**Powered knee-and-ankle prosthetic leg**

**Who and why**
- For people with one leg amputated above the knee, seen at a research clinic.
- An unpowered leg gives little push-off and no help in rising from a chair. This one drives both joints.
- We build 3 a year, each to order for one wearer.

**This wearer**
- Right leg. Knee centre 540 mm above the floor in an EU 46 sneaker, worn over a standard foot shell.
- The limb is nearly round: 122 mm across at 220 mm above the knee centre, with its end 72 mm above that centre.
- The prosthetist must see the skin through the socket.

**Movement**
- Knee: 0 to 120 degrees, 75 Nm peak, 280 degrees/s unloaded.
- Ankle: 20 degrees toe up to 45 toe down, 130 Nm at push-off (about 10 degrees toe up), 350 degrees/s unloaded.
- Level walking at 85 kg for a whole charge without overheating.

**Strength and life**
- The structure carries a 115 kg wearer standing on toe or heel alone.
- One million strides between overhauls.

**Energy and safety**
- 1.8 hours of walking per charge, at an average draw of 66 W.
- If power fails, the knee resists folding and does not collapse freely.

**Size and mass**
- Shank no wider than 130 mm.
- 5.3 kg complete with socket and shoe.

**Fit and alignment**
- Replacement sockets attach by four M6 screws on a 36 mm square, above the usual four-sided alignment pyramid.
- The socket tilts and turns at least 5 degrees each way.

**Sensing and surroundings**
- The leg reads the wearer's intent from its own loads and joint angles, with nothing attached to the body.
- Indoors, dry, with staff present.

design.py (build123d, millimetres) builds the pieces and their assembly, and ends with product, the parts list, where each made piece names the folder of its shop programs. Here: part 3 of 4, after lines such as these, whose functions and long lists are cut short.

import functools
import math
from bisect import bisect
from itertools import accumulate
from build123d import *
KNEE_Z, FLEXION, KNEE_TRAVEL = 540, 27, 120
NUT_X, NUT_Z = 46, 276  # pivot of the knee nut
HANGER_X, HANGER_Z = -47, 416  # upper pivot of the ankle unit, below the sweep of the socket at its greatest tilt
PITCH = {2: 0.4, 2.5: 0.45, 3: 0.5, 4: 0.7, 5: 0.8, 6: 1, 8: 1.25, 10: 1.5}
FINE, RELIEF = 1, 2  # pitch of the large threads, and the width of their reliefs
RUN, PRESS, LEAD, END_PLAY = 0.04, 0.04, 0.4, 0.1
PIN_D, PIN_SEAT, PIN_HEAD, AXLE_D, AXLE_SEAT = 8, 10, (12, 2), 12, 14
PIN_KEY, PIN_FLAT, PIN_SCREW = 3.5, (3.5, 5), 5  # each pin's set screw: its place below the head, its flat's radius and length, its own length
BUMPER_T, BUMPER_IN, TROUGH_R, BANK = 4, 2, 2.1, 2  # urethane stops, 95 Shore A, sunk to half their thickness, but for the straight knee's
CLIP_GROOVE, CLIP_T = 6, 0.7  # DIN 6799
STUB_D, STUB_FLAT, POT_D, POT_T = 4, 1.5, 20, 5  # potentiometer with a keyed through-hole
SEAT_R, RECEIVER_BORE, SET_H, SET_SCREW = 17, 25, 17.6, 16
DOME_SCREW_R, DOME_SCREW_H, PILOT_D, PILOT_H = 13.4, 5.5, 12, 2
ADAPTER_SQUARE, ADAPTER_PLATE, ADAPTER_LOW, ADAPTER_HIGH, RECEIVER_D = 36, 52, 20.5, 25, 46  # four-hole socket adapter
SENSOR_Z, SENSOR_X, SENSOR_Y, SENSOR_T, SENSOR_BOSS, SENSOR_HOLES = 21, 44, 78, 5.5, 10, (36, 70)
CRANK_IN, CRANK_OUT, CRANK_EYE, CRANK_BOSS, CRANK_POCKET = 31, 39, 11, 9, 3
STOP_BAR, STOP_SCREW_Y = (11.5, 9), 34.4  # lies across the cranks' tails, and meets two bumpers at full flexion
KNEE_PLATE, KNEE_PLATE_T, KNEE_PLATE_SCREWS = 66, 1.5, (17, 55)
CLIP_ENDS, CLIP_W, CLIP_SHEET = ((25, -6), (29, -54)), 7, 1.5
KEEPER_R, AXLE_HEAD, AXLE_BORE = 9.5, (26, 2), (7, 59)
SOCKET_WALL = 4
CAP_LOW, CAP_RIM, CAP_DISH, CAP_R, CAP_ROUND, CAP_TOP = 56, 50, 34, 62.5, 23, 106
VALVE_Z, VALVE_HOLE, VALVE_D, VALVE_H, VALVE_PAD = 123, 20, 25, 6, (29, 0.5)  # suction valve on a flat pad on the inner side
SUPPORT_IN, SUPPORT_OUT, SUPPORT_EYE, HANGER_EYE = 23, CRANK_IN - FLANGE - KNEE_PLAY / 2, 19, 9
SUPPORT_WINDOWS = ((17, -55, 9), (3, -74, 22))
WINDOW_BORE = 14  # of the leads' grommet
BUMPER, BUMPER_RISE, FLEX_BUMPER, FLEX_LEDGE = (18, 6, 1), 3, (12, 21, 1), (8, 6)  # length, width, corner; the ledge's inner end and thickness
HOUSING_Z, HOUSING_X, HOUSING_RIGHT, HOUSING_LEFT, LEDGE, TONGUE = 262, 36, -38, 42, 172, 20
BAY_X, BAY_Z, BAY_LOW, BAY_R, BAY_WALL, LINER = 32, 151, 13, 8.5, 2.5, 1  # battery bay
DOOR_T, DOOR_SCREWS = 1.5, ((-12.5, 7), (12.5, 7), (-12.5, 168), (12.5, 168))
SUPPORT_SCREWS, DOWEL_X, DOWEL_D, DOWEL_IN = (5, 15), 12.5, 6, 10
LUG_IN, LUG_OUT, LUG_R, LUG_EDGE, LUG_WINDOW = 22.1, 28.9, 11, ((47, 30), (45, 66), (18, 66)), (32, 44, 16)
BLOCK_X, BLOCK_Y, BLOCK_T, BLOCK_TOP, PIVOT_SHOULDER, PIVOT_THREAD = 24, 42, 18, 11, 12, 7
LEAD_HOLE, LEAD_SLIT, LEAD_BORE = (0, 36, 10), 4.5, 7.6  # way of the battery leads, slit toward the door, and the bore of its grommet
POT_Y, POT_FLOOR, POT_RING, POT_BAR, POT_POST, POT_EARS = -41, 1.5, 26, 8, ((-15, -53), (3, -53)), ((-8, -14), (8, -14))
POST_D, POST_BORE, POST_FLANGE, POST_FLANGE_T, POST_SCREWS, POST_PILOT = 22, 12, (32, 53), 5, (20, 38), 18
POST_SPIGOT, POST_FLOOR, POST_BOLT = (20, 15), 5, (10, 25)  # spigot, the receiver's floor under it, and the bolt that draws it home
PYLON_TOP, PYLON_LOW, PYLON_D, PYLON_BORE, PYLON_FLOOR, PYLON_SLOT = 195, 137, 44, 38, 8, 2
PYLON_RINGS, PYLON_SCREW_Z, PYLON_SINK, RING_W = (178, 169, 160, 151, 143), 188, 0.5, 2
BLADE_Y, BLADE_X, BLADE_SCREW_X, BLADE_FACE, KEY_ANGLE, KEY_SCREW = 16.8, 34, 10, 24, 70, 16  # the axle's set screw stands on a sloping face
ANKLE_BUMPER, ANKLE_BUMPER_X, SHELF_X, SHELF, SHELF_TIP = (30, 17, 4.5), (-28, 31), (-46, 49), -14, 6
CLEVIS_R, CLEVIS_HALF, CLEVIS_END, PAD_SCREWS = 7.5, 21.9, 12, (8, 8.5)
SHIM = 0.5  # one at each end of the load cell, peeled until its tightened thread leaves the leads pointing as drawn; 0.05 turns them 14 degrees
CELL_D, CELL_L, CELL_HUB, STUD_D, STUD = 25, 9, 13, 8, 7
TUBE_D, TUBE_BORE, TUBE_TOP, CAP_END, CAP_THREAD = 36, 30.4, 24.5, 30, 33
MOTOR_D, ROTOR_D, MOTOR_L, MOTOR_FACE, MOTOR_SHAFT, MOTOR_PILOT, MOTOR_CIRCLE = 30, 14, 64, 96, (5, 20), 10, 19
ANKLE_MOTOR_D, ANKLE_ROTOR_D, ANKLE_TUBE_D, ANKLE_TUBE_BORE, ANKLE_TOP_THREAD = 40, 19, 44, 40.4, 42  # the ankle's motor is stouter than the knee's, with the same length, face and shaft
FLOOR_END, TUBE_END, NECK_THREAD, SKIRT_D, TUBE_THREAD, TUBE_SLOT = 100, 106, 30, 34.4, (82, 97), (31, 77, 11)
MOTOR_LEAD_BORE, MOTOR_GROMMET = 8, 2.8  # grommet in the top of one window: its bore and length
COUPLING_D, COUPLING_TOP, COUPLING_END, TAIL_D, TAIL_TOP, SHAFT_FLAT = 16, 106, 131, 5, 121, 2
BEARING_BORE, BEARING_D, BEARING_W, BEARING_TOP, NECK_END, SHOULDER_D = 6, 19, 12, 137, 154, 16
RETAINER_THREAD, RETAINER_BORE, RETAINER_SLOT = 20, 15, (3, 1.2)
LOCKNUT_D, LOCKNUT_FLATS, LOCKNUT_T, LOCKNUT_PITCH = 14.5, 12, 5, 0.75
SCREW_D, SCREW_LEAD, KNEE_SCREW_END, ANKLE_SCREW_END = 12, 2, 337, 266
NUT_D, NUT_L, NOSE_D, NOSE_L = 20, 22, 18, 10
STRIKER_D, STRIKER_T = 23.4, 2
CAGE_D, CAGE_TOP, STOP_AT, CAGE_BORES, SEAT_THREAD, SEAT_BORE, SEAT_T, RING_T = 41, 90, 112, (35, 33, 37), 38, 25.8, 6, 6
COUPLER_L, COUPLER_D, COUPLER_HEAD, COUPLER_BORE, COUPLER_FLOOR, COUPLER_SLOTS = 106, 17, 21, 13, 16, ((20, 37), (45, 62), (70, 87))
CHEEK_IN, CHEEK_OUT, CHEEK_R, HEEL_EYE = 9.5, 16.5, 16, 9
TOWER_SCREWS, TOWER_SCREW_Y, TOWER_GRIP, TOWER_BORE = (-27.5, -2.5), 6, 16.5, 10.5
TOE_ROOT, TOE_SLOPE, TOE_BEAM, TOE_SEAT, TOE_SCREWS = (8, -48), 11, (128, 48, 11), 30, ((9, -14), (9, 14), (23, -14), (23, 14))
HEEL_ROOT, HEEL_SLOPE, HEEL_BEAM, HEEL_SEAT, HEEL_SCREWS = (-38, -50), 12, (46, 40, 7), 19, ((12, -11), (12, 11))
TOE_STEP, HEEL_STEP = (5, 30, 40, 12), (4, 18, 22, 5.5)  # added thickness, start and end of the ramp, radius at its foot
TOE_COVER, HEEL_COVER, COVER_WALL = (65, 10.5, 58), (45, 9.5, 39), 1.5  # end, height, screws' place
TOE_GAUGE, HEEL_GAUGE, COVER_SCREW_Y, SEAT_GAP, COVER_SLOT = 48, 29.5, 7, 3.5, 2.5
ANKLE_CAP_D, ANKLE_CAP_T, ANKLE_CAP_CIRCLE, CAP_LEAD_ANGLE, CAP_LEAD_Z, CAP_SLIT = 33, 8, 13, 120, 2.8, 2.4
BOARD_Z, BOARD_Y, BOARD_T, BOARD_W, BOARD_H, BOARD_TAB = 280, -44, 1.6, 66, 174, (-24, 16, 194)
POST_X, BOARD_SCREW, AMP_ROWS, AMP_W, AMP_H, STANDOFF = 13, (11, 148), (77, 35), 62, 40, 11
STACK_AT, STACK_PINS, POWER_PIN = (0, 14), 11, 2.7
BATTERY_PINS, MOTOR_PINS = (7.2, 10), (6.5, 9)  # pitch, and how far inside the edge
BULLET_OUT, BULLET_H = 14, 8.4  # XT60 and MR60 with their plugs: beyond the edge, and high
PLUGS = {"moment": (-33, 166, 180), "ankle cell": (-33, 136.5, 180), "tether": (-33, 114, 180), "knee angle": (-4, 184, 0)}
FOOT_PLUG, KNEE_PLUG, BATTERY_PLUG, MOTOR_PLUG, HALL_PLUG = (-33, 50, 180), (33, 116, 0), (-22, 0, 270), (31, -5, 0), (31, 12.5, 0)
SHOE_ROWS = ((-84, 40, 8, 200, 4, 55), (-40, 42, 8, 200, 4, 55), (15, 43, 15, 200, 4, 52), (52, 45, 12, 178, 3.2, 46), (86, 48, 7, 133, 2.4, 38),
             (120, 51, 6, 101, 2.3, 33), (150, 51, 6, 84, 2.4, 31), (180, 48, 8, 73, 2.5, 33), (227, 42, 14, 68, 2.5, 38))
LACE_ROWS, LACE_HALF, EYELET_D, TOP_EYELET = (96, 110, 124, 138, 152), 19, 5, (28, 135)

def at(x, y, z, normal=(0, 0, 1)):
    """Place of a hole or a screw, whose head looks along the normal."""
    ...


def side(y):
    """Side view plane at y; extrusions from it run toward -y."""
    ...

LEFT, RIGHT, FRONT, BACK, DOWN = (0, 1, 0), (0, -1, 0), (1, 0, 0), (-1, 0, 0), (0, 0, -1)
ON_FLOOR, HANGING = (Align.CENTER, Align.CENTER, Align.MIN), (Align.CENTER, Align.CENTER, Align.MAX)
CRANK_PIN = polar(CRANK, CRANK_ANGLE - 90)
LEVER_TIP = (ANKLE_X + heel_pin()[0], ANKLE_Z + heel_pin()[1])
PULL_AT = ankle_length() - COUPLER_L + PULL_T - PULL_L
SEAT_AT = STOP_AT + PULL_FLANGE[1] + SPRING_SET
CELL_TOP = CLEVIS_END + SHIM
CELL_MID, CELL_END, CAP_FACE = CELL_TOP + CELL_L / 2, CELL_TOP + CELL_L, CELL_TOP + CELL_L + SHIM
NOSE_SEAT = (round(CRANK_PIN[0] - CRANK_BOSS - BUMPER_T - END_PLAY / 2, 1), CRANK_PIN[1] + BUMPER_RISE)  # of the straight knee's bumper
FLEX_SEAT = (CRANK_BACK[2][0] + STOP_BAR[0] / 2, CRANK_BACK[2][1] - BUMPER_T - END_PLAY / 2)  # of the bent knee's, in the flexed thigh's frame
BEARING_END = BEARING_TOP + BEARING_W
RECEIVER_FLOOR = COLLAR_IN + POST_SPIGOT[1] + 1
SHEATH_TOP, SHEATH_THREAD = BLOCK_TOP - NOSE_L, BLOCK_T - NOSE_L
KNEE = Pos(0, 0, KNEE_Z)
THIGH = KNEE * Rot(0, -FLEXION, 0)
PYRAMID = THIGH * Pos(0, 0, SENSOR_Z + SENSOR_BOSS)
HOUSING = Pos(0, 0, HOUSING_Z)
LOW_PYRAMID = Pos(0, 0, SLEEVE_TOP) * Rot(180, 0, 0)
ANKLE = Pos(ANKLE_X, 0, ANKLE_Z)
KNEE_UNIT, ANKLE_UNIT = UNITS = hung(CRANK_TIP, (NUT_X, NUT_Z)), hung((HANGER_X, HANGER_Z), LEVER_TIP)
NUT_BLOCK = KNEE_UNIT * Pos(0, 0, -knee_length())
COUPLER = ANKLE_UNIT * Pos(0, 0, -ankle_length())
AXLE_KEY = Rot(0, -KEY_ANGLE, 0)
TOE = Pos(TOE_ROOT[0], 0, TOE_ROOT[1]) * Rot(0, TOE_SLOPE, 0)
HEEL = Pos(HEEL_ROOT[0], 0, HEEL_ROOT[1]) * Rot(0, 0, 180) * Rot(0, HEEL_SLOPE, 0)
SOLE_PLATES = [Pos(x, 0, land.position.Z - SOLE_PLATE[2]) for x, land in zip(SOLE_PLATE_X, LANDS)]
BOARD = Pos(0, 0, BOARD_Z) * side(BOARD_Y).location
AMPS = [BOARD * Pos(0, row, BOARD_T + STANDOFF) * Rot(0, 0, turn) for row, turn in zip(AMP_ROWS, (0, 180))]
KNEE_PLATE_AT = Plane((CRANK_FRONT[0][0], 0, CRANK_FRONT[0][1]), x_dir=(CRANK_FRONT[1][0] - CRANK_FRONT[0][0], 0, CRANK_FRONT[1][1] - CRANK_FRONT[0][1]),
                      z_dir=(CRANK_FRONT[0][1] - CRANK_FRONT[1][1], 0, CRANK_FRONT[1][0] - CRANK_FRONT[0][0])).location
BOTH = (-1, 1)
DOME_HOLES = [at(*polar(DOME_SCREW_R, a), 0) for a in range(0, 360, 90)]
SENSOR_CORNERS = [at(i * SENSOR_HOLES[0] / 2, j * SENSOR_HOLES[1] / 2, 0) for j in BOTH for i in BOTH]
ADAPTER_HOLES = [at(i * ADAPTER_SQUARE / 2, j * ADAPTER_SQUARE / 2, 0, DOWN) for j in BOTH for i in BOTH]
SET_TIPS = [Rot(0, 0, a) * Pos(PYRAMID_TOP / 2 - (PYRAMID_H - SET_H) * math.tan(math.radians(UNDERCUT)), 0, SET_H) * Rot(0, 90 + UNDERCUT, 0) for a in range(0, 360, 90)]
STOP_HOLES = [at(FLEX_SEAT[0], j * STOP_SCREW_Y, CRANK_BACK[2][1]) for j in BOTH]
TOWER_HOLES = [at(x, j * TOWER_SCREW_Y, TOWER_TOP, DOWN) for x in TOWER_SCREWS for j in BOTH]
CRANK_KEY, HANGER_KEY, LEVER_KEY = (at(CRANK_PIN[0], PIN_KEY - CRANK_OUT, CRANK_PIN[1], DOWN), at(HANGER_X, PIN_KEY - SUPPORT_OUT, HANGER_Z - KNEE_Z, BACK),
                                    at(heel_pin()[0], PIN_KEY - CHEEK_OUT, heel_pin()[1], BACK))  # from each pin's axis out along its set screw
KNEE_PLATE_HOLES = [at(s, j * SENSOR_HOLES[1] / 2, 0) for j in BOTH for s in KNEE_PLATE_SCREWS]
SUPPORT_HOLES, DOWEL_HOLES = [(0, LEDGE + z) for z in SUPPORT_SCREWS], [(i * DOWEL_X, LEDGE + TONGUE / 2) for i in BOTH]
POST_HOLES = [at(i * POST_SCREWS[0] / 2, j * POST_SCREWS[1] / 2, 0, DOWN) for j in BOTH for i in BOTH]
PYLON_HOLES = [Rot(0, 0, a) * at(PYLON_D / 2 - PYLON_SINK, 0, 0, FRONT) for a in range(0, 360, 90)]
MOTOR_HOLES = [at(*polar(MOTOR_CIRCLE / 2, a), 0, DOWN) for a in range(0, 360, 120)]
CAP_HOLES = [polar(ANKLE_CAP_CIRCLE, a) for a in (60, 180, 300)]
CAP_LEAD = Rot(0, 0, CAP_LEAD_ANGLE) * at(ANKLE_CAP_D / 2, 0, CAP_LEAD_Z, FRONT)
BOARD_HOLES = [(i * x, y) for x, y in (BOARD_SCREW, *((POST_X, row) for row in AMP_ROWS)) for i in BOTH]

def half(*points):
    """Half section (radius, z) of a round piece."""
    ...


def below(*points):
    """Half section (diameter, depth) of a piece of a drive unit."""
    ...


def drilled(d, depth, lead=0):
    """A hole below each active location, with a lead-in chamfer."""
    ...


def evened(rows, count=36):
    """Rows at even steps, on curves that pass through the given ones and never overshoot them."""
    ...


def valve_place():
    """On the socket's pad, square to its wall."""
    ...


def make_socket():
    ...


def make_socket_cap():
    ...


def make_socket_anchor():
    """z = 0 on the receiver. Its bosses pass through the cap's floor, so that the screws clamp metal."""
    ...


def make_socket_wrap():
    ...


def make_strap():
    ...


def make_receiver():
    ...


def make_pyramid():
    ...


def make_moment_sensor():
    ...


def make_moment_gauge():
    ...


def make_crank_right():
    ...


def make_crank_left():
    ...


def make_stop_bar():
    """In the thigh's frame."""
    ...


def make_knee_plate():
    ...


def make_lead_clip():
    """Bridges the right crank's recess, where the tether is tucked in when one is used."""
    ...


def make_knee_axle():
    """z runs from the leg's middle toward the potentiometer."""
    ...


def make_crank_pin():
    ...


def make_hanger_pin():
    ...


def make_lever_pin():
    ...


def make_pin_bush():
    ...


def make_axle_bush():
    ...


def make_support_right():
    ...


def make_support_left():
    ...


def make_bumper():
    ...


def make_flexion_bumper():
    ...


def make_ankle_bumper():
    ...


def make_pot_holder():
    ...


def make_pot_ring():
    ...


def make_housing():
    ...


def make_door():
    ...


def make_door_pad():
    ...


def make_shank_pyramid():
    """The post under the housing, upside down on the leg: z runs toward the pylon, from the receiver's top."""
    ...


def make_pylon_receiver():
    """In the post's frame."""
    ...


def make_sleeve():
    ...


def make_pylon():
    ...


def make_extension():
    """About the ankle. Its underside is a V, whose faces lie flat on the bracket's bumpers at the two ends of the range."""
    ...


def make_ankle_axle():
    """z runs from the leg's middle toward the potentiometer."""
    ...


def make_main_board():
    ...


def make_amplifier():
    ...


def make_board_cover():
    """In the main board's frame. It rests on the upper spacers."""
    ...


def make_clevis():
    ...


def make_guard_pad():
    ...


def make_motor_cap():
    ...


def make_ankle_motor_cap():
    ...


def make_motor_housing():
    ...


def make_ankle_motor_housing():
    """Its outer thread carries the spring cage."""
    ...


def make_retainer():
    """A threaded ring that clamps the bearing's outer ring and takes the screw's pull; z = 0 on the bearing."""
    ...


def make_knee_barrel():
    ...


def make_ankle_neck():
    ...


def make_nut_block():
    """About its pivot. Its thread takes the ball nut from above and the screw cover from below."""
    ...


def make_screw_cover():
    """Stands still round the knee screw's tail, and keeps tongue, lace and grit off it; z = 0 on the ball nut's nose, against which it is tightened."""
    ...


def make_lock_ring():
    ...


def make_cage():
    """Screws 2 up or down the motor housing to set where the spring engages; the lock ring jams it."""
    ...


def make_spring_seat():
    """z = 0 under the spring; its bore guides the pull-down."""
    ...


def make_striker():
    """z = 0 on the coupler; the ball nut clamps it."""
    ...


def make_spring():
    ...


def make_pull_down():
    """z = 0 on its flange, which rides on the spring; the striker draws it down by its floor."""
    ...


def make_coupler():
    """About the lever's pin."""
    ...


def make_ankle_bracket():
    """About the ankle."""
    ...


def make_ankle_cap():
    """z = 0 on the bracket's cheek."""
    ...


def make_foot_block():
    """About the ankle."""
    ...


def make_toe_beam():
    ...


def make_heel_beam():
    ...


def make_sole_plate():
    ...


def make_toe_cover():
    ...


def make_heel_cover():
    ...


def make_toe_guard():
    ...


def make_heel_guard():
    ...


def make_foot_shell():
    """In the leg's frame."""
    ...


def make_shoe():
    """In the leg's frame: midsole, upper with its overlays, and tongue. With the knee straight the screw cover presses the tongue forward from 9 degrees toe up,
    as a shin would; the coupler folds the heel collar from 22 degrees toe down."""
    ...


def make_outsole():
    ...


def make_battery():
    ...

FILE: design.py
def make_bay_liner():
    """Foam tape on the floor and walls of the battery bay."""
    depth = HOUSING_LEFT - HOUSING_RIGHT - BAY_WALL
    with BuildPart() as part:
        for inset, mode in ((0, Mode.ADD), (LINER, Mode.SUBTRACT)):
            with BuildSketch(side(HOUSING_LEFT)):
                RectangleRounded(BAY_X - 2 * inset, BAY_Z - 2 * inset, BAY_R - inset)
            extrude(amount=depth - inset, mode=mode)
        with BuildSketch(Plane.XY.offset(-BAY_Z / 2)):  # way of the leads
            SlotArc(Edge.make_line(LEAD_HOLE[:2], (LEAD_HOLE[0], HOUSING_LEFT)), LEAD_HOLE[2])
        extrude(amount=LINER + 2, mode=Mode.SUBTRACT)
    return part.part


def grommet(d, bore, length):
    with BuildPart() as part:
        revolve(below((bore, 0), (d, 0), (d, length), (bore, length)), Axis.Z)
    return part.part


def motor(d, rotor_d):
    top = MOTOR_FACE - MOTOR_L
    with BuildPart() as part:
        revolve(below((0, top), (d - 1, top), (d, top + 0.5), (d, MOTOR_FACE - 0.5), (d - 1, MOTOR_FACE), (MOTOR_PILOT - RUN, MOTOR_FACE), (MOTOR_PILOT - RUN, MOTOR_FACE + 1.5),
                      (MOTOR_SHAFT[0] + RUN, MOTOR_FACE + 1.5), (MOTOR_SHAFT[0] + RUN, MOTOR_FACE - 8), (rotor_d + 0.6, MOTOR_FACE - 8), (rotor_d + 0.6, top + 12), (MOTOR_SHAFT[0] + RUN, top + 12),
                      (MOTOR_SHAFT[0] + RUN, top + 4), (0, top + 4)), Axis.Z)
        with Locations([Pos(0, 0, -MOTOR_FACE) * hole for hole in MOTOR_HOLES]):
            drilled(3, 6)
    return part.part


def make_motor():
    return motor(MOTOR_D, ROTOR_D)


def make_ankle_motor():
    return motor(ANKLE_MOTOR_D, ANKLE_ROTOR_D)

def shaft_flat(top, end, mode=Mode.SUBTRACT):
    """The flat that keys a shaft in the coupling's D bore, between two depths."""
    with Locations((SHAFT_FLAT, 0, -top)):
        Box(1, TAIL_D, end - top, align=(Align.MIN, Align.CENTER, Align.MAX), mode=mode)


def rotor(across):
    top, (d, out) = MOTOR_FACE - MOTOR_L, MOTOR_SHAFT
    with BuildPart() as part:
        revolve(below((0, top + 5), (d, top + 5), (d, top + 12.1), (across, top + 12.1), (across, MOTOR_FACE - 8.1), (d, MOTOR_FACE - 8.1), (d, MOTOR_FACE + out), (0, MOTOR_FACE + out)), Axis.Z)
        shaft_flat(COUPLING_TOP - 1, MOTOR_FACE + out)
    return part.part


def make_rotor():
    return rotor(ROTOR_D)


def make_ankle_rotor():
    return rotor(ANKLE_ROTOR_D)


def make_coupling():
    mid = (COUPLING_TOP + COUPLING_END) / 2
    with BuildPart() as part:
        revolve(below((TAIL_D, COUPLING_TOP), (COUPLING_D, COUPLING_TOP), (COUPLING_D, COUPLING_END), (TAIL_D, COUPLING_END)), Axis.Z)
        shaft_flat(COUPLING_TOP, COUPLING_END, Mode.ADD)
        for t in (mid - 5, mid - 3.5, mid - 2, mid + 2, mid + 3.5, mid + 5):  # the six helical cuts
            revolve(below((9, t - 0.25), (COUPLING_D, t - 0.25), (COUPLING_D, t + 0.25), (9, t + 0.25)), Axis.Z, mode=Mode.SUBTRACT)
    return part.part


def ball_screw(end):
    shoulder = BEARING_END
    with BuildPart() as part:
        revolve(below((0, TAIL_TOP), (TAIL_D, TAIL_TOP), (TAIL_D, COUPLING_END + 0.5), (BEARING_BORE, COUPLING_END + 0.5), (BEARING_BORE, shoulder), (SCREW_D, shoulder), (SCREW_D, end - 1), (SCREW_D - 2, end), (0, end)), Axis.Z)
        shaft_flat(TAIL_TOP, COUPLING_END + 0.5)
    return part.part


def make_knee_screw():
    return ball_screw(KNEE_SCREW_END)


def make_ankle_screw():
    return ball_screw(ANKLE_SCREW_END)


def make_ball_nut():
    """z = 0 at the shoulder above its M18 x 1 nose."""
    with BuildPart() as part:
        revolve(below((SCREW_D + RUN, -NUT_L), (NUT_D - 1, -NUT_L), (NUT_D, 0.5 - NUT_L), (NUT_D, 0), (NOSE_D, 0), (NOSE_D, NOSE_L), (SCREW_D + RUN, NOSE_L)), Axis.Z)
    return part.part


def make_inner_ring():
    with BuildPart() as part:
        revolve(half((BEARING_BORE / 2, 0), (5.75, 0), (5.75, BEARING_W), (BEARING_BORE / 2, BEARING_W)), Axis.Z)
    return part.part


def make_outer_ring():
    """With its two rows of balls and its shields."""
    r, lip = BEARING_D / 2, 8
    with BuildPart() as part:
        revolve(half((5.77, 0.5), (lip, 0.5), (lip, 0), (r - 0.3, 0), (r, 0.3), (r, BEARING_W - 0.3), (r - 0.3, BEARING_W), (lip, BEARING_W), (lip, BEARING_W - 0.5), (5.77, BEARING_W - 0.5)), Axis.Z)
    return part.part


def make_load_cell():
    with BuildPart() as part:
        revolve(below((0, CELL_TOP - STUD), (STUD_D, CELL_TOP - STUD), (STUD_D, CELL_TOP), (CELL_HUB, CELL_TOP), (CELL_HUB, CELL_TOP + 1), (CELL_D, CELL_TOP + 1), (CELL_D, CELL_END - 1),
                      (CELL_HUB, CELL_END - 1), (CELL_HUB, CELL_END), (STUD_D, CELL_END), (STUD_D, CELL_END + STUD), (0, CELL_END + STUD)), Axis.Z)
    return part.part


def make_shim():
    with BuildPart() as part:
        with BuildSketch():
            Circle(CELL_HUB / 2 + 0.5)
            Circle(STUD_D / 2 + 0.1, mode=Mode.SUBTRACT)
        extrude(amount=SHIM)
    return part.part


def make_valve():
    """z = 0 on the socket's pad. Air leaves as the limb goes in; a press on the button lets it back."""
    with BuildPart() as part:
        revolve(below((3, SOCKET_WALL), (VALVE_HOLE, SOCKET_WALL), (VALVE_HOLE, 0), (VALVE_D, 0), (VALVE_D, 3 - VALVE_H), (VALVE_D - 2, 2 - VALVE_H), (8, 2 - VALVE_H), (8, -VALVE_H), (0, -VALVE_H), (0, -2), (3, -2)), Axis.Z)
    return part.part


def make_pot():
    with BuildPart() as part:
        revolve(half((4, 0), (POT_D / 2, 0), (POT_D / 2, POT_T), (4, POT_T), (4, POT_T - 1.5), (8, POT_T - 1.5), (8, 1.5), (4, 1.5)), Axis.Z)
    return part.part


def make_pot_rotor():
    with BuildPart() as part:
        with BuildSketch():
            Circle(4 - RUN / 2)
            Circle(STUB_D / 2, mode=Mode.SUBTRACT)
            with Locations((STUB_FLAT + RUN / 2, 0)):
                Rectangle(1, STUB_D, align=(Align.MIN, Align.CENTER))
        extrude(amount=POT_T)
        revolve(half((3, 1.5 + RUN), (7.5, 1.5 + RUN), (7.5, POT_T - 1.5 - RUN), (3, POT_T - 1.5 - RUN)), Axis.Z)  # wiper disc
    return part.part


def make_gauge():
    with BuildPart() as part:
        Box(10, 24, 0.8, align=ON_FLOOR)
    return part.part


def connector(width, inside, out, height):
    """A side-entry header with its latched plug in it; the board's edge is at x = 0."""
    with BuildPart() as part:
        with Locations((-inside, 0, 0)):
            Box(inside, width, height, align=(Align.MIN, Align.CENTER, Align.MIN))
        with Locations((0, 0, 0.6)):
            Box(out, width - 1.6, height - 1.2, align=(Align.MIN, Align.CENTER, Align.MIN))
        with Locations((-2, 0, height - 0.6)):
            Box(out / 2 + 2, 3, 1.4, align=(Align.MIN, Align.CENTER, Align.MIN))
    return part.part


def make_sensor_plug():
    return connector(12.4, 11.5, 14, 6.1)


def make_foot_plug():
    return connector(17.9, 7.6, 12, 4.8)


def make_knee_plug():
    return connector(17.4, 11.5, 14, 6.1)


def bullet_connector(width, inside):
    """An XT60 or MR60 side-entry header with its plug, keyed by a bevelled side; the board's edge is at x = 0."""
    with BuildPart() as part:
        with Locations((-inside, 0, 0)):
            Box(inside + BULLET_OUT, width, BULLET_H, align=(Align.MIN, Align.CENTER, Align.MIN))
        chamfer(part.edges().filter_by(Axis.X).group_by(Axis.Y)[0], 2.5)
    return part.part


def make_hall_plug():
    return connector(10.8, 4.9, 4, 4.3)


def make_battery_plug():
    return bullet_connector(15.6, BATTERY_PINS[1] + 2)


def make_motor_plug():
    return bullet_connector(21, MOTOR_PINS[1] + 2)


def make_stack():
    with BuildPart() as part:
        Box(2.54 * STACK_PINS, 5, STANDOFF, align=HANGING)
    return part.part


def make_standoff():
    with BuildPart() as part:
        with BuildSketch():
            RegularPolygon(2.5, 6, major_radius=False)
        extrude(amount=STANDOFF)
        Cylinder(1.5, 6, align=HANGING)
        with Locations((0, 0, STANDOFF)):
            drilled(3, 7)
    return part.part


def key_socket(z, across, depth):
    with BuildSketch(Plane.XY.offset(z)) as hexagon:
        RegularPolygon(across / 2, 6, major_radius=False)
    extrude(hexagon.sketch, -depth, mode=Mode.SUBTRACT)


def cap_screw(d, length):
    """ISO 4762."""
    head, key = {2: (3.8, 1.5), 3: (5.5, 2.5), 4: (7, 3), 5: (8.5, 4), 6: (10, 5), 10: (16, 8)}[d]
    with BuildPart() as part:
        revolve(below((0, -d), (head - 0.2 * d, -d), (head, -0.9 * d), (head, 0), (d, 0), (d, length - 0.12 * d), (0.76 * d, length), (0, length)), Axis.Z)
        key_socket(d, key, 0.55 * d)
    return part.part


def button_screw(d, length):
    """ISO 7380."""
    head, key = {2.5: (4.7, 1.5), 3: (5.7, 2), 4: (7.6, 2.5), 5: (9.5, 3), 6: (10.5, 4)}[d]
    high = 0.55 * d
    with BuildPart() as part:
        with BuildSketch(Plane.XZ):
            with BuildLine():
                RadiusArc((0.22 * head + 0.3, high), (head / 2, 0.15 * high), 0.6 * head)
                Polyline((head / 2, 0.15 * high), (head / 2, 0), (d / 2, 0), (d / 2, 0.12 * d - length), (0.38 * d, -length), (0, -length), (0, high), (0.22 * head + 0.3, high))
            make_face()
        revolve(axis=Axis.Z)
        key_socket(high, key, 0.6 * high)
    return part.part


def flat_screw(d, length):
    """ISO 10642."""
    with BuildPart() as part:
        revolve(below((0, 0), (2.24 * d, 0), (d, 0.62 * d), (d, length - 0.1 * d), (0.8 * d, length), (0, length)), Axis.Z)
        key_socket(0, {3: 2, 4: 2.5, 6: 4}[d], 0.44 * d)
    return part.part


def set_screw(d, length):
    """ISO 4026."""
    with BuildPart() as part:
        revolve(below((0, 0), (d, 0), (d, length - 0.6), (d - 1.2, length), (0, length)), Axis.Z)
        key_socket(0, d / 2, 0.45 * d)
    return part.part


def make_pivot_screw():
    shoulder, end = PIVOT_SHOULDER, PIVOT_SHOULDER + PIVOT_THREAD
    with BuildPart() as part:
        revolve(below((0, -3), (12, -3), (13, -2.5), (13, 0), (PIN_D - RUN, 0), (PIN_D - RUN, shoulder), (6, shoulder), (6, end), (0, end)), Axis.Z)
        key_socket(3, 4, 2.5)
    return part.part


def make_locknut():
    with BuildPart() as part:
        with BuildSketch():
            Circle(LOCKNUT_D / 2)
            Rectangle(LOCKNUT_FLATS, LOCKNUT_FLATS, mode=Mode.INTERSECT)
        extrude(amount=LOCKNUT_T)
        revolve(half((5.75, 0), (LOCKNUT_D / 2, 0), (LOCKNUT_D / 2, 1), (5.75, 1)), Axis.Z, mode=Mode.SUBTRACT)  # it bears on the inner ring only
        Cylinder(BEARING_BORE / 2, LOCKNUT_T, align=ON_FLOOR, mode=Mode.SUBTRACT)
        with BuildSketch(side(-LOCKNUT_FLATS / 2)):  # socket of its set screw
            with Locations((0, LOCKNUT_T / 2)):
                RegularPolygon(0.75, 6, major_radius=False)
        extrude(amount=-1.2, mode=Mode.SUBTRACT)
    return part.part


def make_dowel():
    """ISO 2338."""
    r, length = DOWEL_D / 2, 16
    with BuildPart() as part:
        revolve(half((0, 0), (r - 0.6, 0), (r, 0.6), (r, length - 0.6), (r - 0.6, length), (0, length)), Axis.Z)
    return part.part


def make_e_clip():
    with BuildPart() as part:
        with BuildSketch():
            Circle(6)
            Circle(CLIP_GROOVE / 2, mode=Mode.SUBTRACT)
            Rectangle(6, 5.3, align=(Align.MIN, Align.CENTER), mode=Mode.SUBTRACT)
        extrude(amount=CLIP_T)
    return part.part


# Assembly helpers


def copies(name, *numbers):
    return [f"{name}-{n}" for n in numbers]


def every(name, count):
    return copies(name, *range(1, count + 1))


def point(frame, x=0, y=0, z=0):
    return [round(v, 4) for v in (frame * Pos(x, y, z)).position]


def way(frame, x=0, y=0, z=1):
    return [round(a - b, 5) for a, b in zip((frame * Pos(x, y, z)).position, frame.position)]


def put(names, direction=None, travel=30):
    return {"put": [names] if isinstance(names, str) else names, **({"from": list(direction), "travel": travel} if direction else {})}


def thread(male, d, top, end, pitch=FINE, x=0, y=0):
    """A thread along z, between two depths."""
    return {"male": male, "d": d, "pitch": pitch, "from": [x, y, -top], "to": [x, y, -end]}


def plug_at(x, y, turn):
    return Pos(x, y, BOARD_T) * Rot(0, 0, turn)


def facing(x, y, z):
    """A round piece on a side face of the leg, looking outward."""
    return Pos(x, y, z) * Rot(90 if y < 0 else -90, 0, 0)


def lace():
    """Back and forth over the instep, ending in a loose tail by the tongue."""
    rows, marks = evened(list(SHOE_ROWS), 90), []
    for k, x in enumerate(LACE_ROWS[::-1]):
        _, w, _, top, n, mid = min(rows, key=lambda r: abs(r[0] - x))
        for y in (-LACE_HALF, 0, LACE_HALF)[::1 if k % 2 else -1]:
            marks.append(["foot", [x, y, round(mid + (top - mid) * (1 - abs(y / w) ** n) ** (1 / n) + (5 if y else 7), 1)]])
    return marks + [["foot", p] for p in ([97, -20, 140], [91, -14, 162], [96, -10, 180], [112, -8, 190])]


if __name__ == "__main__":
    pin_bush, axle_bush, e_clip, pot, pot_rotor = make_pin_bush(), make_axle_bush(), make_e_clip(), make_pot(), make_pot_rotor()
    sensor_plug, gauge, ball_nut = make_sensor_plug(), make_gauge(), make_ball_nut()
    SENSOR, HANGER, TIP = THIGH * Pos(0, 0, SENSOR_Z), Pos(HANGER_X, 0, HANGER_Z), THIGH * Pos(CRANK_PIN[0], 0, CRANK_PIN[1])
    LEVER_PIN, PYLON, BEAMS = Pos(LEVER_TIP[0], 0, LEVER_TIP[1]), Pos(0, 0, PYLON_LOW), (ANKLE * TOE * Pos(0, 0, TOE_BEAM[2]), ANKLE * HEEL * Pos(0, 0, HEEL_BEAM[2]))
    CLIP, RING, DOOR = THIGH * facing(0, -CRANK_OUT, 0), KNEE * facing(0, POT_Y - POT_T, 0), HOUSING * side(HOUSING_LEFT + DOOR_T).location
    BAY, CAP_GROMMET = HOUSING * Pos(0, 0, BAY_LOW + BAY_Z / 2), ANKLE * facing(0, -CHEEK_OUT, 0) * CAP_LEAD
    NUTS = NUT_BLOCK * Pos(0, 0, BLOCK_TOP), COUPLER * Pos(0, 0, COUPLER_L + STRIKER_T)
    EXITS = [unit * Pos(0, 0, -TUBE_SLOT[0] - TUBE_SLOT[2] / 2) * Rot(0, 0, turn) * Rot(90, 0, 0) for unit, turn in zip(UNITS, (-90, 0))]  # of the motors' leads: z outward, y up
    assembly = Compound(children=[
        THIGH * make_socket(),  # Socket-1
        THIGH * make_socket_cap(),  # Socket cap-1
        THIGH * make_socket_wrap(),  # Socket wrap-1
        THIGH * make_strap(),  # Strap-1
        THIGH * valve_place() * make_valve(),  # Suction valve-1
        THIGH * Pos(0, 0, CAP_LOW) * make_socket_anchor(),  # Socket anchor-1
        PYRAMID * make_receiver(),  # Receiver-1
        *[PYRAMID * Pos(0, 0, ADAPTER_LOW) * hole * button_screw(6, 12) for hole in ADAPTER_HOLES],  # Receiver screw
        *[PYRAMID * tip * Pos(0, 0, SET_SCREW) * set_screw(8, SET_SCREW) for tip in SET_TIPS],  # Alignment screw
        PYRAMID * make_pyramid(),  # Pyramid-1
        *[PYRAMID * Pos(0, 0, DOME_SCREW_H) * hole * flat_screw(4, 12) for hole in DOME_HOLES],  # Dome screw
        SENSOR * make_moment_sensor(),  # Moment sensor-1
        SENSOR * make_moment_gauge(),  # Moment gauge-1
        *[SENSOR * Pos(0, 0, SENSOR_T) * hole * cap_screw(4, 12) for hole in SENSOR_CORNERS],  # Sensor screw
        THIGH * make_crank_right(),  # Crank right-1
        THIGH * make_crank_left(),  # Crank left-1
        THIGH * make_stop_bar(),  # Stop bar-1
        *[THIGH * Pos(0, 0, STOP_BAR[1]) * hole * flat_screw(4, 16) for hole in STOP_HOLES],  # Stop bar screw
        THIGH * KNEE_PLATE_AT * make_knee_plate(),  # Knee plate-1
        *[THIGH * KNEE_PLATE_AT * Pos(0, 0, KNEE_PLATE_T) * hole * button_screw(3, 6) for hole in KNEE_PLATE_HOLES],  # Knee plate screw
        CLIP * make_lead_clip(),  # Lead clip-1
        *[CLIP * Pos(x, y, CLIP_SHEET) * cap_screw(2, 6) for x, y in CLIP_ENDS],  # Clip screw
        THIGH * side(0).location * make_knee_axle(),  # Knee axle-1
        THIGH * facing(-KEEPER_R, CRANK_OUT - CRANK_POCKET + AXLE_HEAD[1], 0) * button_screw(3, 6),  # Keeper screw-1
        TIP * facing(0, -CRANK_OUT, 0) * Rot(0, 0, 90) * make_crank_pin(),  # Crank pin-1
        HANGER * facing(0, -SUPPORT_OUT, 0) * make_hanger_pin(),  # Hanger pin-1
        LEVER_PIN * facing(0, -CHEEK_OUT, 0) * make_lever_pin(),  # Lever pin-1
        *[frame * facing(0, y + END_PLAY + 0.025, 0) * e_clip for frame, y in ((TIP, CRANK_OUT), (HANGER, SUPPORT_OUT), (LEVER_PIN, CHEEK_OUT))],  # Pin ring
        *[key * Pos(0, 0, PIN_FLAT[0] + PIN_SCREW) * set_screw(3, PIN_SCREW) for key in (THIGH * CRANK_KEY, KNEE * HANGER_KEY, ANKLE * LEVER_KEY)],  # Pin screw
        HOUSING * make_housing(),  # Housing-1
        BAY * make_bay_liner(),  # Bay liner-1
        BAY * make_battery(),  # Battery-1
        HOUSING * at(*LEAD_HOLE[:2], 0, DOWN) * grommet(LEAD_HOLE[2], LEAD_BORE, BAY_LOW),  # Battery grommet-1
        BAY * side(HOUSING_LEFT).location * make_door_pad(),  # Door pad-1
        DOOR * make_door(),  # Battery door-1
        *[HOUSING * facing(x, HOUSING_LEFT + DOOR_T, z) * button_screw(3, 8) for x, z in DOOR_SCREWS],  # Door screw
        KNEE * make_support_right(),  # Support right-1
        KNEE * make_support_left(),  # Support left-1
        *[HOUSING * facing(x, j * SUPPORT_OUT, z) * button_screw(5, 16) for j in BOTH for x, z in SUPPORT_HOLES],  # Support screw
        *[HOUSING * at(x, j * (SUPPORT_IN - DOWEL_IN), z, (0, j, 0)) * make_dowel() for j in BOTH for x, z in DOWEL_HOLES],  # Support dowel
        KNEE * facing(SUPPORT_WINDOWS[1][0], -SUPPORT_OUT, SUPPORT_WINDOWS[1][1]) * grommet(SUPPORT_WINDOWS[1][2], WINDOW_BORE, SUPPORT_OUT - SUPPORT_IN),  # Support grommet-1
        *[KNEE * Pos(NOSE_SEAT[0], j * (SUPPORT_IN + SUPPORT_OUT) / 2, NOSE_SEAT[1]) * Rot(0, 90, 0) * make_bumper() for j in BOTH],  # Bumper
        *[KNEE * Rot(0, -KNEE_TRAVEL, 0) * Pos(FLEX_SEAT[0], j * (FLEX_LEDGE[0] + SUPPORT_OUT) / 2, FLEX_SEAT[1]) * make_flexion_bumper() for j in BOTH],  # Flexion bumper
        *[KNEE * facing(0, j * SUPPORT_OUT, 0) * axle_bush for j in BOTH],  # Axle bush
        *[ANKLE * at(0, j * CHEEK_IN, 0, (0, -j, 0)) * axle_bush for j in BOTH],  # Axle bush
        *[unit * facing(0, j * CLEVIS_HALF, 0) * pin_bush for unit in UNITS for j in BOTH],  # Pin bush
        *[at(NUT_X, j * LUG_IN, NUT_Z, (0, -j, 0)) * pin_bush for j in BOTH],  # Pin bush
        *[COUPLER * facing(0, j * BLADE_Y / 2, 0) * pin_bush for j in BOTH],  # Pin bush
        KNEE * make_pot_holder(),  # Pot holder-1
        *[RING * Pos(x, y, 0) * button_screw(3, 20) for x, y in POT_POST],  # Holder screw
        RING * make_pot_ring(),  # Pot ring-1
        *[RING * Pos(x, y, CLIP_SHEET) * cap_screw(2, 6) for x, y in POT_EARS],  # Ring screw
        *[frame * pot for frame in (KNEE * facing(0, POT_Y, 0), ANKLE * facing(0, -CHEEK_OUT - 0.5, 0))],  # Potentiometer
        *[frame * pot_rotor for frame in (THIGH * facing(0, POT_Y, 0), ANKLE * AXLE_KEY * facing(0, -CHEEK_OUT - 0.5, 0))],  # Potentiometer rotor
        LOW_PYRAMID * make_shank_pyramid(),  # Shank pyramid-1
        *[HOUSING * Pos(0, 0, -POST_FLANGE_T) * hole * cap_screw(5, 12) for hole in POST_HOLES],  # Post screw
        LOW_PYRAMID * make_pylon_receiver(),  # Pylon receiver-1
        LOW_PYRAMID * Pos(0, 0, RECEIVER_FLOOR + POST_FLOOR) * cap_screw(*POST_BOLT),  # Post bolt-1
        Pos(0, 0, PYLON_TOP) * make_sleeve(),  # Pylon wrap-1
        PYLON * make_pylon(),  # Pylon-1
        *[Pos(0, 0, PYLON_SCREW_Z) * hole * flat_screw(4, 8) for hole in PYLON_HOLES],  # Pylon screw
        ANKLE * make_extension(),  # Shank extension-1
        *[PYLON * Pos(i * BLADE_SCREW_X, 0, PYLON_FLOOR) * cap_screw(6, 16) for i in BOTH],  # Extension screw
        ANKLE * AXLE_KEY * side(0).location * make_ankle_axle(),  # Ankle axle-1
        ANKLE * AXLE_KEY * at(AXLE_D / 2 - 1 + KEY_SCREW, 0, 0, FRONT) * set_screw(5, KEY_SCREW),  # Axle screw-1
        BOARD * make_main_board(),  # Main board-1
        *[BOARD * Pos(x, y, BOARD_T) * button_screw(3, 6) for x, y in BOARD_HOLES[:2]],  # Board screw
        *[BOARD * Pos(x, y, BOARD_T) * make_standoff() for x, y in BOARD_HOLES[2:]],  # Standoff
        *[amp * make_amplifier() for amp in AMPS],  # Amplifier
        *[BOARD * Pos(x, y, 2 * BOARD_T + STANDOFF) * make_standoff() for x, y in BOARD_HOLES[2:]],  # Standoff
        BOARD * make_board_cover(),  # Board cover-1
        *[BOARD * Pos(x, y, 2 * (BOARD_T + STANDOFF) + COVER_WALL) * button_screw(3, 6) for x, y in BOARD_HOLES[2:]],  # Board screw
        *[amp * Pos(*STACK_AT, 0) * make_stack() for amp in AMPS],  # Stacking connector
        *[amp * plug_at(*MOTOR_PLUG) * make_motor_plug() for amp in AMPS],  # Motor plug
        *[amp * plug_at(*HALL_PLUG) * make_hall_plug() for amp in AMPS],  # Hall plug
        *[BOARD * plug_at(*place) * sensor_plug for place in PLUGS.values()],  # Sensor plug
        BOARD * plug_at(*FOOT_PLUG) * make_foot_plug(),  # Foot plug-1
        BOARD * plug_at(*KNEE_PLUG) * make_knee_plug(),  # Knee plug-1
        BOARD * plug_at(*BATTERY_PLUG) * make_battery_plug(),  # Battery plug-1
        *[unit * make_clevis() for unit in UNITS],  # Clevis
        KNEE_UNIT * make_guard_pad(),  # Guard pad-1
        *[KNEE_UNIT * at(CLEVIS_R + 10, j * PAD_SCREWS[0], -PAD_SCREWS[1], FRONT) * cap_screw(3, 16) for j in BOTH],  # Pad screw
        *[unit * make_load_cell() for unit in UNITS],  # Load cell
        *[unit * Pos(0, 0, -depth) * make_shim() for unit in UNITS for depth in (CELL_TOP, CAP_FACE)],  # Clocking shim
        KNEE_UNIT * make_motor_cap(),  # Motor cap-1
        KNEE_UNIT * make_motor_housing(),  # Motor housing-1
        KNEE_UNIT * make_motor(),  # Motor-1
        KNEE_UNIT * make_rotor(),  # Motor rotor-1
        ANKLE_UNIT * make_ankle_motor_cap(),  # Ankle motor cap-1
        ANKLE_UNIT * make_ankle_motor_housing(),  # Ankle motor housing-1
        ANKLE_UNIT * make_ankle_motor(),  # Ankle motor-1
        ANKLE_UNIT * make_ankle_rotor(),  # Ankle motor rotor-1
        *[frame * Pos(0, 0, bore / 2 + MOTOR_GROMMET) * grommet(TUBE_SLOT[2], MOTOR_LEAD_BORE, MOTOR_GROMMET) for frame, bore in zip(EXITS, (TUBE_BORE, ANKLE_TUBE_BORE))],  # Motor grommet
        *[unit * Pos(0, 0, 0.2 - FLOOR_END) * hole * flat_screw(3, 8) for unit in UNITS for hole in MOTOR_HOLES],  # Motor screw
        *[unit * make_coupling() for unit in UNITS],  # Coupling
        *[unit * Pos(0, 0, -BEARING_TOP) * make_locknut() for unit in UNITS],  # Locknut
        *[unit * Pos(0, 0, -BEARING_END) * make_inner_ring() for unit in UNITS],  # Bearing inner ring
        *[unit * Pos(0, 0, -BEARING_END) * make_outer_ring() for unit in UNITS],  # Bearing outer ring
        *[unit * Pos(0, 0, -BEARING_END) * make_retainer() for unit in UNITS],  # Bearing retainer
        KNEE_UNIT * make_knee_barrel(),  # Knee bearing housing-1
        KNEE_UNIT * make_knee_screw(),  # Knee ball screw-1
        NUTS[0] * ball_nut,  # Knee ball nut-1
        NUT_BLOCK * make_nut_block(),  # Nut block-1
        NUT_BLOCK * Pos(0, 0, SHEATH_TOP) * make_screw_cover(),  # Screw cover-1
        *[NUT_BLOCK * facing(0, j * (LUG_OUT + END_PLAY), 0) * make_pivot_screw() for j in BOTH],  # Pivot screw
        ANKLE_UNIT * make_ankle_neck(),  # Ankle bearing housing-1
        ANKLE_UNIT * make_ankle_screw(),  # Ankle ball screw-1
        NUTS[1] * ball_nut,  # Ankle ball nut-1
        ANKLE_UNIT * make_lock_ring(),  # Lock ring-1
        ANKLE_UNIT * make_cage(),  # Spring cage-1

        ANKLE_UNIT * Pos(0, 0, -PULL_AT) * make_pull_down(),  # Pull-down-1
        ANKLE_UNIT * Pos(0, 0, -SEAT_AT) * make_spring(),  # Ankle spring-1
        ANKLE_UNIT * Pos(0, 0, -SEAT_AT) * make_spring_seat(),  # Spring seat-1
        COUPLER * Pos(0, 0, COUPLER_L) * make_striker(),  # Striker-1
        COUPLER * make_coupler(),  # Coupler-1
        ANKLE * make_ankle_bracket(),  # Ankle bracket-1
        *[ANKLE * Pos(0, 0, -TOWER_GRIP) * hole * cap_screw(6, 25) for hole in TOWER_HOLES],  # Bracket screw
        *[ANKLE * Pos(x, 0, SHELF - BUMPER_IN) * make_ankle_bumper() for x in ANKLE_BUMPER_X],  # Ankle bumper
        *[ANKLE * facing(0, j * CHEEK_OUT, 0) * make_ankle_cap() for j in BOTH],  # Ankle cap
        *[ANKLE * facing(x, j * (CHEEK_OUT + ANKLE_CAP_T), z) * button_screw(2.5, 12) for j in BOTH for x, z in CAP_HOLES],  # Ankle cap screw
        CAP_GROMMET * grommet(3, 1.8, (ANKLE_CAP_D - POT_D) / 2 - 0.5),  # Ankle grommet-1
        ANKLE * make_foot_block(),  # Foot block-1
        ANKLE * TOE * make_toe_beam(),  # Toe beam-1
        ANKLE * HEEL * make_heel_beam(),  # Heel beam-1
        *[BEAMS[0] * Pos(x, y, TOE_STEP[0]) * button_screw(6, 25) for x, y in TOE_SCREWS],  # Toe screw
        *[BEAMS[1] * Pos(x, y, HEEL_STEP[0]) * button_screw(6, 20) for x, y in HEEL_SCREWS],  # Heel screw
        *[beam * Pos(x, 0, 0) * gauge for beam, x in zip(BEAMS, (TOE_GAUGE, HEEL_GAUGE))],  # Foot gauge
        BEAMS[0] * make_toe_cover(),  # Toe cover-1
        BEAMS[1] * make_heel_cover(),  # Heel cover-1
        ANKLE * TOE * make_toe_guard(),  # Toe guard-1
        ANKLE * HEEL * make_heel_guard(),  # Heel guard-1
        *[beam * Pos(hood[2], j * COVER_SCREW_Y, 3) * button_screw(2.5, 8) for beam, hood in zip(BEAMS, (TOE_COVER, HEEL_COVER)) for j in BOTH],  # Cover screw
        *[place * make_sole_plate() for place in SOLE_PLATES],  # Sole plate
        Pos() * make_foot_shell(),  # Foot shell-1
        Pos() * make_shoe(),  # Shoe-1
        Pos() * make_outsole(),  # Outsole-1
    ])

    AL, BLACK, BRIGHT, UP = "aluminium 7075-T6", "black anodised", "aluminium", (0, 0, 1)
    THIGH_UP, THIGH_DOWN, PLATE_OUT = way(THIGH), way(THIGH, z=-1), way(THIGH * KNEE_PLATE_AT)
    SUPPORTS = "Support right-1", "Support left-1"

    def made(name, material, finish, **more):
        return {name: {"folder": name.lower().replace(" ", "_").replace("-", "_"), "material": material, "finish": finish, **more}}

    def bought(name, finish, material, grams, **more):
        return {"bought": name, "finish": finish, "material": material, "grams": grams, **more}

    MOTOR, POT = "brushless motor, four poles, 30 x 64, 36 V 200 W, with Hall sensors and thermistor, flat on the shaft", "potentiometer 10k with keyed through-hole, 20 x 5"
    ANKLE_MOTOR = "brushless motor, four poles, iron core, 40 x 64, 30 V 300 W, 0.24 N m continuous at 12 A, 0.07 ohm, with Hall sensors and thermistor, flat on the shaft"
    MOTOR_THREADS = [thread(False, 3, MOTOR_FACE, MOTOR_FACE - 6, PITCH[3], h.position.X, h.position.Y) for h in MOTOR_HOLES]
    BEARING, SNEAKER = "double-row axial angular contact ball bearing ZKLN0619-2Z, 6 x 19 x 12, 60 degrees, Ca 4.9 kN, C0a 6.1 kN", "sneaker, EU 46"
    KNEE_SET, ANKLE_SET = (f"ball screw 12 x 2, {end - TAIL_TOP} long, with nut, Ca 2.9 kN, C0a 4.7 kN" for end in (KNEE_SCREW_END, ANKLE_SCREW_END))
    JOURNAL, NOSE = [thread(True, BEARING_BORE, COUPLING_END + 0.5, BEARING_TOP + 1.5, LOCKNUT_PITCH)], [thread(True, NOSE_D, 0, NOSE_L)]
    # Every thread, the large fine ones, the nuts' noses and the load cells' studs too, goes in with medium threadlocker, which no join lists
    SCREWS = {"Receiver screw": "ISO7380 M6x12", "Alignment screw": "ISO4026 M8x16", "Dome screw": "ISO10642 M4x12", "Sensor screw": "ISO4762 M4x12", "Knee plate screw": "ISO7380 M3x6",
              "Clip screw": "ISO4762 M2x6", "Keeper screw": "ISO7380 M3x6", "Door screw": "ISO7380 M3x8", "Support screw": "ISO7380 M5x16", "Holder screw": "ISO7380 M3x20",
              "Ring screw": "ISO4762 M2x6", "Post screw": "ISO4762 M5x12", "Post bolt": "ISO4762 M10x25", "Pylon screw": "ISO10642 M4x8", "Extension screw": "ISO4762 M6x16", "Axle screw": "ISO4026 M5x16",
              "Board screw": "ISO7380 M3x6", "Pad screw": "ISO4762 M3x16", "Motor screw": "ISO10642 M3x8", "Bracket screw": "ISO4762 M6x25", "Ankle cap screw": "ISO7380 M2.5x12",
              "Toe screw": "ISO7380 M6x25", "Heel screw": "ISO7380 M6x20", "Cover screw": "ISO7380 M2.5x8", "Stop bar screw": "ISO10642 M4x16", "Pin screw": "ISO4026 M3x5", "Support dowel": "ISO2338 6x16", "Pin ring": "DIN6799 6"}

    def of_motor(n, *piece):
        """The motor of drive unit n, or its rotor, cap or housing."""
        return " ".join((("Motor", "Ankle motor")[n - 1], *piece)) + "-1"

    def head(n):
        """What stands still in drive unit n."""
        return [*(f"{name}-{n}" for name in ("Clevis", "Load cell", "Motor grommet", "Bearing outer ring", "Bearing retainer")), of_motor(n, "cap"), of_motor(n, "housing"), of_motor(n),
                *copies("Pin bush", 2 * n - 1, 2 * n), *copies("Clocking shim", 2 * n - 1, 2 * n), *copies("Motor screw", 3 * n - 2, 3 * n - 1, 3 * n)]

    def spindle(n, screw):
        return [of_motor(n, "rotor"), f"Coupling-{n}", f"Locknut-{n}", f"Bearing inner ring-{n}", screw]

    def head_steps(n, housing, screw):
        up, down = way(UNITS[n - 1]), way(UNITS[n - 1], z=-1)
        return [put(housing), put([f"Bearing inner ring-{n}", f"Bearing outer ring-{n}"], down, 20), put(f"Bearing retainer-{n}", down, 10),
                put(screw, down, 45), put(f"Locknut-{n}", up, 40), put(f"Coupling-{n}", up, 35),
                {"group": f"motor {n}", "steps": [put(of_motor(n, "housing")), put([of_motor(n), of_motor(n, "rotor")], up, 95), put(copies("Motor screw", 3 * n - 2, 3 * n - 1, 3 * n), down, 20)]},
                put(f"@motor {n}", up, 25), put(f"Motor grommet-{n}", way(EXITS[n - 1]), 8), put(of_motor(n, "cap"), up, 12),
                put(f"Clocking shim-{2 * n}", up, 10), put(f"Load cell-{n}", up, 12), put(f"Clocking shim-{2 * n - 1}", up, 10),
                {"group": f"clevis {n}", "steps": [put(f"Clevis-{n}"), put(f"Pin bush-{2 * n - 1}", RIGHT, 10), put(f"Pin bush-{2 * n}", LEFT, 10)]}, put(f"@clevis {n}", up, 12)]

    def radial(name, frames):
        return [put(f"{name}-{n}", way(frame), 22) for n, frame in enumerate(frames, 1)]

    def plug_end(frame, place, out, height, y=0):
        """A cable's end in a plug."""
        at_plug = frame * plug_at(*place)
        return ["shank", point(at_plug, out, y, height / 2), way(at_plug, -1, 0, 0)]

    def foot_lead(k, *start):
        """One of the three thin leads that loop from the shoe up to the board."""
        loop = [("foot", -22, -22, 112), ("foot", -34, -19, 134), ("shank", -60, -17, 152), ("shank", -72, -17, 178), ("shank", -58, -19, 203), ("shank", -32, -24, 216),
                ("shank", -26, -31, 245), ("shank", -44, -40, 290), ("shank", -57, -45, 320)]
        return {"d": 1.6, "finish": "#cdbfc0 plastic", "through": [*start, *[[body, [x, y - 1.7 * k, z]] for body, x, y, z in loop], plug_end(BOARD, FOOT_PLUG, 12, 4.8, 4 * (k - 1))]}

    def motor_lead(n, across):
        """From motor n out through its grommet."""
        body, d, bore = (("knee unit", MOTOR_D, TUBE_BORE), ("ankle unit", ANKLE_MOTOR_D, ANKLE_TUBE_BORE))[n - 1]
        return [[body, point(EXITS[n - 1], across, 0, r), way(EXITS[n - 1])] for r in (d / 2, bore / 2 + MOTOR_GROMMET)]

    def via(body, *points):
        return [[body, list(p)] for p in points]

    knee_up, knee_down, ankle_down = way(KNEE_UNIT), way(KNEE_UNIT, z=-1), way(ANKLE_UNIT, z=-1)
    toe_up, heel_up = way(BEAMS[0]), way(BEAMS[1])
    aslant = [0.6, -1, 0]  # the knee unit's leads pass the support's grommet toward the front
    product = {
        "name": "Powered knee and ankle prosthesis",
        "yearly": 3,
        "pieces": {
            **made("Socket", "PETG", "clear"), **made("Socket cap", "PA12", "#e6ebd2 plastic"), **made("Socket anchor", AL, BRIGHT), **made("Receiver", AL, BRIGHT), **made("Pyramid", "stainless steel 420", "stainless steel"),
            **made("Moment sensor", AL, BRIGHT), **made("Crank right", AL, BLACK), **made("Crank left", AL, BLACK), **made("Knee plate", AL, BLACK), **made("Lead clip", "stainless spring steel 301", "stainless steel"),
            **made("Knee axle", "alloy steel 42CrMo4", "nickel"), **made("Ankle axle", "alloy steel 42CrMo4", "nickel"), **made("Crank pin", "alloy steel 42CrMo4", "blackened steel"),
            **made("Hanger pin", "alloy steel 42CrMo4", "blackened steel"), **made("Lever pin", "alloy steel 42CrMo4", "blackened steel"),
            **made("Stop bar", AL, BLACK), **made("Housing", AL, BLACK), **made("Battery door", AL, BLACK), **made("Door pad", "foam", "dark grey rubber"),
            **made("Support right", AL, BLACK), **made("Support left", AL, BLACK),
            **made("Bumper", "rubber", "black rubber"), **made("Flexion bumper", "rubber", "black rubber"), **made("Ankle bumper", "rubber", "black rubber"),
            **made("Pot holder", AL, BLACK), **made("Pot ring", AL, BRIGHT),
            **made("Shank pyramid", AL, BRIGHT), **made("Pylon receiver", AL, BRIGHT), **made("Pylon", AL, BRIGHT), **made("Shank extension", AL, BRIGHT),
            **made("Main board", "FR4", "#1f6b55 plastic"), **made("Board cover", "PA12", "black plastic"), **made("Amplifier", "FR4", "#1f7a62 plastic"), **made("Clevis", AL, BLACK), **made("Guard pad", "PA12", "black plastic"),
            **made("Motor cap", AL, BLACK, threads=[thread(True, CAP_THREAD, TUBE_TOP + RELIEF, CAP_END)]),
            **made("Motor housing", AL, BLACK, threads=[thread(False, CAP_THREAD, TUBE_TOP, CAP_END + 0.5), thread(False, NECK_THREAD, FLOOR_END + RELIEF, TUBE_END)]),
            **made("Ankle motor cap", AL, BLACK, threads=[thread(True, ANKLE_TOP_THREAD, TUBE_TOP + RELIEF, CAP_END)]),
            **made("Ankle motor housing", AL, BLACK,
                   threads=[thread(False, ANKLE_TOP_THREAD, TUBE_TOP, CAP_END + 0.5), thread(True, ANKLE_TUBE_D, *TUBE_THREAD), thread(False, NECK_THREAD, FLOOR_END + RELIEF, TUBE_END)]),
            **made("Knee bearing housing", AL, BLACK, threads=[thread(True, NECK_THREAD, FLOOR_END, TUBE_END), thread(False, RETAINER_THREAD, BEARING_END + 0.5, NECK_END)]),
            **made("Ankle bearing housing", AL, BLACK, threads=[thread(True, NECK_THREAD, FLOOR_END, TUBE_END), thread(False, RETAINER_THREAD, BEARING_END + 0.5, NECK_END)]),
            **made("Nut block", AL, BRIGHT, threads=[thread(False, NOSE_D, -BLOCK_TOP, BLOCK_T - BLOCK_TOP)]), **made("Screw cover", AL, "grey anodised", threads=[thread(True, NOSE_D, 0, SHEATH_THREAD)]),
            **made("Lock ring", AL, BRIGHT, threads=[thread(False, ANKLE_TUBE_D, CAGE_TOP - RING_T, CAGE_TOP)]),
            **made("Spring cage", AL, BLACK, threads=[thread(False, ANKLE_TUBE_D, CAGE_TOP, TUBE_THREAD[1] + 1), thread(False, SEAT_THREAD, SEAT_AT + 1.5, SEAT_AT + SEAT_T)]),
            **made("Spring seat", AL, BLACK, threads=[thread(True, SEAT_THREAD, 0, SEAT_T)]), **made("Striker", "phosphor bronze", "bronze"),
            **made("Bearing retainer", AL, BLACK, threads=[thread(True, RETAINER_THREAD, 0, NECK_END - BEARING_END)]), **made("Ankle spring", "spring steel", "zinc steel"),
            **made("Pull-down", AL, BRIGHT), **made("Coupler", AL, BRIGHT), **made("Ankle bracket", AL, BRIGHT), **made("Ankle cap", AL, BLACK), **made("Foot block", AL, BRIGHT),
            **made("Toe beam", AL, BRIGHT), **made("Heel beam", AL, BRIGHT), **made("Toe cover", "PA12", "black plastic"), **made("Heel cover", "PA12", "black plastic"),
            **made("Toe guard", "PA12", "black plastic"), **made("Heel guard", "PA12", "black plastic"), **made("Sole plate", AL, BRIGHT),
            **{name: {"bought": size} for name, size in SCREWS.items()},
            "Axle bush": bought("flanged bush ISO 3547, 12 x 14 x 7, PTFE-lined bronze, self-lubricating, 140 MPa oscillating", "bronze", "bronze", 3.5),
            "Pin bush": bought("flanged bush ISO 3547, 8 x 10 x 7.5, PTFE-lined bronze, self-lubricating, 140 MPa oscillating", "bronze", "bronze", 2.3),
            "Clocking shim": bought("laminated shim washer 8.2 x 14, peeled to thickness in layers of 0.05", "stainless steel", "stainless steel", 0.4),
            "Pivot screw": bought("low-head shoulder screw 8 x 12, M6", "stainless steel", "stainless steel", 9, threads=[thread(True, 6, PIVOT_SHOULDER, PIVOT_SHOULDER + PIVOT_THREAD)]),
            "Locknut": bought("ball screw bearing locknut M6 x 0.75, 12 across flats, with set screw", "blackened steel", "steel", 4, threads=[thread(False, BEARING_BORE, -LOCKNUT_T, 0, LOCKNUT_PITCH)]),
            "Standoff": bought("hexagon spacer M3 x 11, male and female", "brass", "brass", 2, threads=[thread(True, 3, 0, 6, PITCH[3]), thread(False, 3, -STANDOFF, 7 - STANDOFF, PITCH[3])]),
            "Motor": bought(MOTOR, "blackened steel", "steel", 235, threads=MOTOR_THREADS), "Motor rotor": bought(MOTOR, "steel", "steel", 65),
            "Ankle motor": bought(ANKLE_MOTOR, "blackened steel", "steel", 320, threads=MOTOR_THREADS), "Ankle motor rotor": bought(ANKLE_MOTOR, "steel", "steel", 100),
            "Coupling": bought("six-beam helical coupling 16 x 25, stainless, D bores 5, with clamp hubs, 5 N m peak, 2.5 N m reversing", "stainless steel", "stainless steel", 28),
            "Bearing inner ring": bought(BEARING, "steel", "steel", 7), "Bearing outer ring": bought(BEARING, "steel", "steel", 13),
            "Knee ball screw": bought(KNEE_SET, "steel", "steel", 165, threads=JOURNAL), "Knee ball nut": bought(KNEE_SET, "steel", "steel", 42, threads=NOSE),
            "Ankle ball screw": bought(ANKLE_SET, "steel", "steel", 100, threads=JOURNAL), "Ankle ball nut": bought(ANKLE_SET, "steel", "steel", 42, threads=NOSE),
            "Load cell": bought("tension and compression load cell 5 kN, safe to 7.5 kN, 25 x 9, M8 studs", "stainless steel", "stainless steel", 30,
                                threads=[thread(True, STUD_D, CELL_TOP - STUD, CELL_TOP, PITCH[STUD_D]), thread(True, STUD_D, CELL_END, CELL_END + STUD, PITCH[STUD_D])]),
            "Potentiometer": bought(POT, "black plastic", "plastic", 3), "Potentiometer rotor": bought(POT, "dark grey plastic", "plastic", 0.5),
            "Moment gauge": bought("semiconductor strain gauge bridge, potted", "#d8d0a8 plastic", "epoxy", 3), "Foot gauge": bought("foil strain gauge bridge 350 ohm", "#c8823c plastic", "polyimide", 0.5),
            "Battery": bought("lithium polymer battery 8S 29.6 V 4000 mAh 15C, with thermistor on its own 60 A protection and balancing board", "blue plastic", "lithium polymer", 620),
            "Bay liner": bought("adhesive foam tape, 1 thick", "dark grey rubber", "foam", 4),
            "Support grommet": bought("split rubber grommet sleeve 22 x 14 x 7", "black rubber", "rubber", 2),
            "Battery grommet": bought("split rubber grommet sleeve 10 x 7.6 x 13", "black rubber", "rubber", 0.5), "Ankle grommet": bought("split rubber grommet sleeve 3 x 1.8 x 6", "black rubber", "rubber", 0.1),
            "Motor grommet": bought("split rubber grommet sleeve 11 x 8 x 2.8", "black rubber", "rubber", 0.2),
            "Suction valve": bought("one-way expulsion valve for suction suspension, 25 across, pressed by hand to release", "white plastic", "acetal", 3),
            "Sensor plug": bought("JST XH connector, 4 ways, header and plug", "white plastic", "PA66", 1.5), "Foot plug": bought("JST PH connector, 8 ways, header and plug", "white plastic", "PA66", 1.5),
            "Knee plug": bought("JST XH connector, 6 ways, header and plug", "white plastic", "PA66", 2), "Battery plug": bought("XT60 connector, 2 ways, 30 A, 60 A peak, header and plug", "black plastic", "PA66", 8),
            "Motor plug": bought("MR60 connector, 3 ways, 30 A, 60 A peak, header and plug", "black plastic", "PA66", 10),
            "Hall plug": bought("JST GH connector, 6 ways, header and plug", "white plastic", "PA66", 0.5),
            "Stacking connector": bought("board-to-board connector 2 x 11, 2.54 pitch, 11 high, 8 x 5 A a pole", "black plastic", "PBT", 4),
